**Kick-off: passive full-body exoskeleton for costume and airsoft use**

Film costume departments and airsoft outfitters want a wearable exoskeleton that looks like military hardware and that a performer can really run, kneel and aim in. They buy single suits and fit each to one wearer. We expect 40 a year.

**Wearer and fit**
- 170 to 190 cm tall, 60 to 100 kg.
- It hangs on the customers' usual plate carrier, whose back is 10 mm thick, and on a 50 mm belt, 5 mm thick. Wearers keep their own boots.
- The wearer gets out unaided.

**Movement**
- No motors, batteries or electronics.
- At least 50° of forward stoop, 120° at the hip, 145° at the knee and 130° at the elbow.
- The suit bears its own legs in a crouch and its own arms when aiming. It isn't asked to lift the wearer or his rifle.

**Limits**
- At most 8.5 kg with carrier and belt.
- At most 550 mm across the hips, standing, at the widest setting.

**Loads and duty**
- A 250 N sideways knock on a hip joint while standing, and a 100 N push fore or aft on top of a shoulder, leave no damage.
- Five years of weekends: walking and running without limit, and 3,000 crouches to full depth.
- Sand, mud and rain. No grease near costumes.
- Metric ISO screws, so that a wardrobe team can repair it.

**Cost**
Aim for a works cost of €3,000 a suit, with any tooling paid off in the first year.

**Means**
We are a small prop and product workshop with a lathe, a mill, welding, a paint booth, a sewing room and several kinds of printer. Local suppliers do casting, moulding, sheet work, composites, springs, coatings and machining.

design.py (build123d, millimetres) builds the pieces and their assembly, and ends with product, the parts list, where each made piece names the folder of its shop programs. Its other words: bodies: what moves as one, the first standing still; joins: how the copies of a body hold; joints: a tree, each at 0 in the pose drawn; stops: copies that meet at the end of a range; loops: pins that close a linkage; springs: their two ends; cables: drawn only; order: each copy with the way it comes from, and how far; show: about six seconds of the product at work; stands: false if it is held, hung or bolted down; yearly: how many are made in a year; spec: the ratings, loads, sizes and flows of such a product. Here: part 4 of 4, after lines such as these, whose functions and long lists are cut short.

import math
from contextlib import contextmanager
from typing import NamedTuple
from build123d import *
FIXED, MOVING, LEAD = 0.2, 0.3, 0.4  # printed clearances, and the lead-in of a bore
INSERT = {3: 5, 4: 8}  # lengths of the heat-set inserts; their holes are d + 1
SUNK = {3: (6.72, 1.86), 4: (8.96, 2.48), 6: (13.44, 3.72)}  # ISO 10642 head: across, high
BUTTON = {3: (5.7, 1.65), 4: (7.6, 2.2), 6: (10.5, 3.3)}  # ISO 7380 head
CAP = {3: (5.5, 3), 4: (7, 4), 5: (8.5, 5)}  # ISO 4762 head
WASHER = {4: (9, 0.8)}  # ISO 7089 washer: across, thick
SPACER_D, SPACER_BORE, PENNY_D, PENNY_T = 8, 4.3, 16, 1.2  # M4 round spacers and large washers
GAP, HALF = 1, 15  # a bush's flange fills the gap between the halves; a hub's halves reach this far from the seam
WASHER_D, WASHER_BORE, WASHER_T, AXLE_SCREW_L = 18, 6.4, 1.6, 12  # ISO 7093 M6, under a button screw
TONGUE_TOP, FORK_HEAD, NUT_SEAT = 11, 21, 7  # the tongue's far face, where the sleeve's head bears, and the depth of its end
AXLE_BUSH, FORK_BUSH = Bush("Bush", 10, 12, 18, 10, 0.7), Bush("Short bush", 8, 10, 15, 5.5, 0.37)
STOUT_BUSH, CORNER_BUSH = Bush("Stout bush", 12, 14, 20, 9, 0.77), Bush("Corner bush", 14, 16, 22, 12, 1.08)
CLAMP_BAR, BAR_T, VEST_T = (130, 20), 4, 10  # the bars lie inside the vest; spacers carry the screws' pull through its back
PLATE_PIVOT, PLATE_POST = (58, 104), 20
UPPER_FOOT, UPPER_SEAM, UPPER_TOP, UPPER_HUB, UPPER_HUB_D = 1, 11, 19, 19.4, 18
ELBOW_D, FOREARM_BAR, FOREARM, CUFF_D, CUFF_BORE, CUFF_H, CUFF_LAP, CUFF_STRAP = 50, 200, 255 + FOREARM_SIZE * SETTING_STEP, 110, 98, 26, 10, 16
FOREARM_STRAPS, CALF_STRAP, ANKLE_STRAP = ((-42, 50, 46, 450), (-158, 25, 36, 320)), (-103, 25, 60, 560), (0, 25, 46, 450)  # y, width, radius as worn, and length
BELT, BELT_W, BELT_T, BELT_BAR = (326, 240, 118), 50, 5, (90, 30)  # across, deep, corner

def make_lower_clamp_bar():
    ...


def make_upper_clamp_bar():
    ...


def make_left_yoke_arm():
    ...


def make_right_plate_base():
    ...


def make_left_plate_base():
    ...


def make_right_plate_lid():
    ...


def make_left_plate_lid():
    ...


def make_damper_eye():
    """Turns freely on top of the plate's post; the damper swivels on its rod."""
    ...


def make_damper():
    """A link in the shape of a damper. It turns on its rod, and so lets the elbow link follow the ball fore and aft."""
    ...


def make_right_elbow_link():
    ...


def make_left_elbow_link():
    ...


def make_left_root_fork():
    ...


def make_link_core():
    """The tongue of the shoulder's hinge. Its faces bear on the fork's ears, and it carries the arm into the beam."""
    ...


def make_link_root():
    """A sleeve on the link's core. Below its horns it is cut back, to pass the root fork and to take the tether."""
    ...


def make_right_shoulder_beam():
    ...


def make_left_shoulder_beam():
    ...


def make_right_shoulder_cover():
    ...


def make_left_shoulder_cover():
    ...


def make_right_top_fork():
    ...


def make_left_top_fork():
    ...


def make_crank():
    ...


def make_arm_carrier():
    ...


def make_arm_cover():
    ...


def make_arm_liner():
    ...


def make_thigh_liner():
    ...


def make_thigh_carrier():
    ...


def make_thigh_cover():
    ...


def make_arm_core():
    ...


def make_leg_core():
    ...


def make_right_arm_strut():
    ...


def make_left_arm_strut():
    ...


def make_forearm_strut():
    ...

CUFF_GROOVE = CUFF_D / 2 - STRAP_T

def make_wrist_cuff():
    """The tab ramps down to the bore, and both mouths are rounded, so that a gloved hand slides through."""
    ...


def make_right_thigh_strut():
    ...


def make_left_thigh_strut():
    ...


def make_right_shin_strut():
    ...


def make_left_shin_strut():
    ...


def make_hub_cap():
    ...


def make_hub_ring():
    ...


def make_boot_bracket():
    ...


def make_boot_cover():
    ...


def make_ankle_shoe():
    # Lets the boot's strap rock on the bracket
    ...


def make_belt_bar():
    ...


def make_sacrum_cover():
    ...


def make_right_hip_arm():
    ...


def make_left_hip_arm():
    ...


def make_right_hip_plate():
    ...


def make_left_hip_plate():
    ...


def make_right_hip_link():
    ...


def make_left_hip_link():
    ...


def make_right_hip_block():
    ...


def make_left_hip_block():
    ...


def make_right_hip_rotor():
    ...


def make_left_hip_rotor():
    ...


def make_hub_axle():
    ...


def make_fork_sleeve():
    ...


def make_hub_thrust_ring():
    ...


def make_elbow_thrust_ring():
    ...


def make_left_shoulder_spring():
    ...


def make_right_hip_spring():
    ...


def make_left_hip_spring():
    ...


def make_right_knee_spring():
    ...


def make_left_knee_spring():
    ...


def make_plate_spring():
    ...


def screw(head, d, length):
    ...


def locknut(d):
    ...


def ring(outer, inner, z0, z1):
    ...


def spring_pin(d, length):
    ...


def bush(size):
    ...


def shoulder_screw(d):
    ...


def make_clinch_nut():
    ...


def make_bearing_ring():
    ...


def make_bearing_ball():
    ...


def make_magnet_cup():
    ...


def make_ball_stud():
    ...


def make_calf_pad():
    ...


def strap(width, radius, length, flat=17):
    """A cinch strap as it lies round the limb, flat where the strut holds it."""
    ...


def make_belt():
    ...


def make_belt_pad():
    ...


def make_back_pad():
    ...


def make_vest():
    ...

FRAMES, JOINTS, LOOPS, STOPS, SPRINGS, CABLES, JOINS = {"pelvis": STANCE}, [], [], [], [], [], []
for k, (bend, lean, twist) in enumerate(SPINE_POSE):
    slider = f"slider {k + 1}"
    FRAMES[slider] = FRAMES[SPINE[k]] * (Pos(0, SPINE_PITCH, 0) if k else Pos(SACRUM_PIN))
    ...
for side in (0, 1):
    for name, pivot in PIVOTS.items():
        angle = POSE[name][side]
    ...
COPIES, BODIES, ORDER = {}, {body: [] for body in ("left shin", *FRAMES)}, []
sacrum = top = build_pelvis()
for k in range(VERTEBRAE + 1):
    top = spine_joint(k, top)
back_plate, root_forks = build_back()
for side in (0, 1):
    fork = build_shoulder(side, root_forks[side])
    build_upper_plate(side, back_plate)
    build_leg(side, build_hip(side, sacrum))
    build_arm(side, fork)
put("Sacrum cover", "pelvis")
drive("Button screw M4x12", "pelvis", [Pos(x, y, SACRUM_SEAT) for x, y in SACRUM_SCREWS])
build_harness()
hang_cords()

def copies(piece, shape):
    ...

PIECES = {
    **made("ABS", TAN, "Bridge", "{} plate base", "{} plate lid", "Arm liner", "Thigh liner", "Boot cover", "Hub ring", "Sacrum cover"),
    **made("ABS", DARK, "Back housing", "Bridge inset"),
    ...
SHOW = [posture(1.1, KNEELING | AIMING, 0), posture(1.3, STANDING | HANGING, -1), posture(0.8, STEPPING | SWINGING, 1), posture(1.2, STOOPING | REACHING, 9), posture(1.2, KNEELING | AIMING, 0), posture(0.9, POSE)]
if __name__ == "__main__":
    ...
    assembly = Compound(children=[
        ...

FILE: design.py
        *copies("Right shoulder beam", make_right_shoulder_beam()),  # Right shoulder beam
        *copies("Link root", make_link_root()),  # Link root
        *copies("Link core", make_link_core()),  # Link core
        *copies("Right top fork", make_right_top_fork()),  # Right top fork
        *copies("Right shoulder cover", make_right_shoulder_cover()),  # Right shoulder cover
        *copies("Fork sleeve", make_fork_sleeve()),  # Fork sleeve
        *copies("Right plate lid", make_right_plate_lid()),  # Right plate lid
        *copies("Right plate base", make_right_plate_base()),  # Right plate base
        *copies("Plate spring", make_plate_spring()),  # Plate spring
        *copies("Right elbow link", make_right_elbow_link()),  # Right elbow link
        *copies("Damper", make_damper()),  # Damper
        *copies("Damper eye", make_damper_eye()),  # Damper eye
        *copies("Right hip arm", make_right_hip_arm()),  # Right hip arm
        *copies("Right hip link", make_right_hip_link()),  # Right hip link
        *copies("Right hip plate", make_right_hip_plate()),  # Right hip plate
        *copies("Right hip block", make_right_hip_block()),  # Right hip block
        *copies("Thigh carrier", make_thigh_carrier()),  # Thigh carrier
        *copies("Right hip rotor", make_right_hip_rotor()),  # Right hip rotor
        *copies("Hub axle", make_hub_axle()),  # Hub axle
        *copies("Hub thrust ring", make_hub_thrust_ring()),  # Hub thrust ring
        *copies("Right hip spring", make_right_hip_spring()),  # Right hip spring
        *copies("Right thigh strut", make_right_thigh_strut()),  # Right thigh strut
        *copies("Leg core", make_leg_core()),  # Leg core
        *copies("Right knee spring", make_right_knee_spring()),  # Right knee spring
        *copies("Thigh liner", make_thigh_liner()),  # Thigh liner
        *copies("Thigh cover", make_thigh_cover()),  # Thigh cover
        *copies("Right shin strut", make_right_shin_strut()),  # Right shin strut
        *copies("Boot bracket", make_boot_bracket()),  # Boot bracket
        *copies("Boot cover", make_boot_cover()),  # Boot cover
        *copies("Ankle shoe", make_ankle_shoe()),  # Ankle shoe
        *copies("Hub cap", make_hub_cap()),  # Hub cap
        *copies("Hub ring", make_hub_ring()),  # Hub ring
        *copies("Arm carrier", make_arm_carrier()),  # Arm carrier
        *copies("Crank", make_crank()),  # Crank
        *copies("Right arm strut", make_right_arm_strut()),  # Right arm strut
        *copies("Arm core", make_arm_core()),  # Arm core
        *copies("Arm liner", make_arm_liner()),  # Arm liner
        *copies("Arm cover", make_arm_cover()),  # Arm cover
        *copies("Forearm strut", make_forearm_strut()),  # Forearm strut
        *copies("Elbow thrust ring", make_elbow_thrust_ring()),  # Elbow thrust ring
        *copies("Wrist cuff", make_wrist_cuff()),  # Wrist cuff
        *copies("Left root fork", make_left_root_fork()),  # Left root fork
        *copies("Left shoulder spring", make_left_shoulder_spring()),  # Left shoulder spring
        *copies("Left yoke arm", make_left_yoke_arm()),  # Left yoke arm
        *copies("Left shoulder beam", make_left_shoulder_beam()),  # Left shoulder beam
        *copies("Left top fork", make_left_top_fork()),  # Left top fork
        *copies("Left shoulder cover", make_left_shoulder_cover()),  # Left shoulder cover
        *copies("Left plate lid", make_left_plate_lid()),  # Left plate lid
        *copies("Left plate base", make_left_plate_base()),  # Left plate base
        *copies("Left elbow link", make_left_elbow_link()),  # Left elbow link
        *copies("Left hip arm", make_left_hip_arm()),  # Left hip arm
        *copies("Left hip link", make_left_hip_link()),  # Left hip link
        *copies("Left hip plate", make_left_hip_plate()),  # Left hip plate
        *copies("Left hip block", make_left_hip_block()),  # Left hip block
        *copies("Left hip rotor", make_left_hip_rotor()),  # Left hip rotor
        *copies("Left hip spring", make_left_hip_spring()),  # Left hip spring
        *copies("Left thigh strut", make_left_thigh_strut()),  # Left thigh strut
        *copies("Left knee spring", make_left_knee_spring()),  # Left knee spring
        *copies("Left shin strut", make_left_shin_strut()),  # Left shin strut
        *copies("Left arm strut", make_left_arm_strut()),  # Left arm strut
        *copies("Sacrum cover", make_sacrum_cover()),  # Sacrum cover
        *copies("Lower clamp bar", make_lower_clamp_bar()),  # Lower clamp bar
        *copies("Upper clamp bar", make_upper_clamp_bar()),  # Upper clamp bar
        *copies("Belt bar", make_belt_bar()),  # Belt bar
        *copies("Magnet cup", make_magnet_cup()),  # Magnet cup
        *copies("Ball stud", make_ball_stud()),  # Ball stud
        *copies("Bearing ball", make_bearing_ball()),  # Bearing ball
        *copies("Bearing ring", make_bearing_ring()),  # Bearing ring
        *copies("Belt", make_belt()),  # Belt
        *copies("Belt pad", make_belt_pad()),  # Belt pad
        *copies("Back pad", make_back_pad()),  # Back pad
        *copies("Calf pad", make_calf_pad()),  # Calf pad
        *copies("Axle washer", ring(WASHER_D, WASHER_BORE, 0, WASHER_T)),  # Axle washer
        *copies("Boot strap", strap(*ANKLE_STRAP[1:], 22)),  # Boot strap
        *copies("Bush", bush(AXLE_BUSH)),  # Bush
        *copies("Button screw M3x20", screw(BUTTON, 3, 20)),  # Button screw M3x20
        *copies("Button screw M3x8", screw(BUTTON, 3, 8)),  # Button screw M3x8
        *copies("Button screw M4x10", screw(BUTTON, 4, 10)),  # Button screw M4x10
        *copies("Button screw M4x12", screw(BUTTON, 4, 12)),  # Button screw M4x12
        *copies("Button screw M6x12", screw(BUTTON, 6, 12)),  # Button screw M6x12
        *copies("Calf strap", strap(*CALF_STRAP[1:])),  # Calf strap
        *copies("Cap screw M3x12", screw(CAP, 3, 12)),  # Cap screw M3x12
        *copies("Cap screw M3x16", screw(CAP, 3, 16)),  # Cap screw M3x16
        *copies("Cap screw M4x12", screw(CAP, 4, 12)),  # Cap screw M4x12
        *copies("Cap screw M4x30", screw(CAP, 4, 30)),  # Cap screw M4x30
        *copies("Cap screw M5x16", screw(CAP, 5, 16)),  # Cap screw M5x16
        *copies("Cap screw M5x35", screw(CAP, 5, 35)),  # Cap screw M5x35
        *copies("Clinch nut M4", make_clinch_nut()),  # Clinch nut M4
        *copies("Cuff strap", ring(CUFF_D, 2 * CUFF_GROOVE, -CUFF_STRAP / 2, CUFF_STRAP / 2)),  # Cuff strap
        *copies("Elbow strap", strap(*FOREARM_STRAPS[0][1:])),  # Elbow strap
        *copies("Forearm strap", strap(*FOREARM_STRAPS[1][1:])),  # Forearm strap
        *copies("Insert M3", ring(4, 3, -INSERT[3], 0)),  # Insert M3
        *copies("Insert M4", ring(5, 4, -INSERT[4], 0)),  # Insert M4
        *copies("Locknut M4", locknut(4)),  # Locknut M4
        *copies("Locknut M5", locknut(5)),  # Locknut M5
        *copies("Locknut M6", locknut(6)),  # Locknut M6
        *copies("Large washer", ring(PENNY_D, SPACER_BORE, 0, PENNY_T)),  # Large washer
        *copies("Head washer", ring(WASHER[4][0], SPACER_BORE, 0, WASHER[4][1])),  # Head washer
        *copies("Short bush", bush(FORK_BUSH)),  # Short bush
        *copies("Stout bush", bush(STOUT_BUSH)),  # Stout bush
        *copies("Corner bush", bush(CORNER_BUSH)),  # Corner bush
        *copies("Hinge bush", ring(FORK_BUSH.outside, FORK_BUSH.bore, GAP, TONGUE_TOP)),  # Hinge bush
        *copies("Shoulder screw 4x6", shoulder_screw(4)),  # Shoulder screw 4x6
        *copies("Shoulder screw 5x6", shoulder_screw(5)),  # Shoulder screw 5x6
        *copies("Vest spacer", ring(SPACER_D, SPACER_BORE, 0, VEST_T)),  # Vest spacer
        *copies("Belt spacer", ring(SPACER_D, SPACER_BORE, 0, BELT_T)),  # Belt spacer
        *copies("Plate post", ring(SPACER_D, 4, 0, PLATE_POST)),  # Plate post
        *copies("Spring pin 3x10", spring_pin(3, 10)),  # Spring pin 3x10
        *copies("Spring pin 3x24", spring_pin(3, 24)),  # Spring pin 3x24
        *copies("Spring pin 4x32", spring_pin(4, 32)),  # Spring pin 4x32
        *copies("Sunk screw M3x10", screw(SUNK, 3, 10)),  # Sunk screw M3x10
        *copies("Sunk screw M3x16", screw(SUNK, 3, 16)),  # Sunk screw M3x16
        *copies("Sunk screw M3x8", screw(SUNK, 3, 8)),  # Sunk screw M3x8
        *copies("Sunk screw M4x10", screw(SUNK, 4, 10)),  # Sunk screw M4x10
        *copies("Sunk screw M4x20", screw(SUNK, 4, 20)),  # Sunk screw M4x20
        *copies("Sunk screw M4x25", screw(SUNK, 4, 25)),  # Sunk screw M4x25
        *copies("Sunk screw M4x35", screw(SUNK, 4, 35)),  # Sunk screw M4x35
        *copies("Sunk screw M6x40", screw(SUNK, 6, 40)),  # Sunk screw M6x40
        *copies("Vest", make_vest()),  # Vest
        *copies("Friction washer", ring(UPPER_HUB_D, SPACER_D + 2 * FIXED, 0, UPPER_FOOT)),  # Friction washer
    ])

product = {
    "name": "Astraeus Alpha passive exoskeleton",
    "yearly": 40,
    "pieces": PIECES,
    "bodies": BODIES,
    "joins": JOINS,
    "joints": JOINTS,
    "stops": STOPS,
    "loops": LOOPS,
    "springs": SPRINGS,
    "cables": CABLES,
    "order": ORDER,
    "show": SHOW,
    "stands": False,  # The wearer carries it.
    "spec": {"grams": 6500},
}
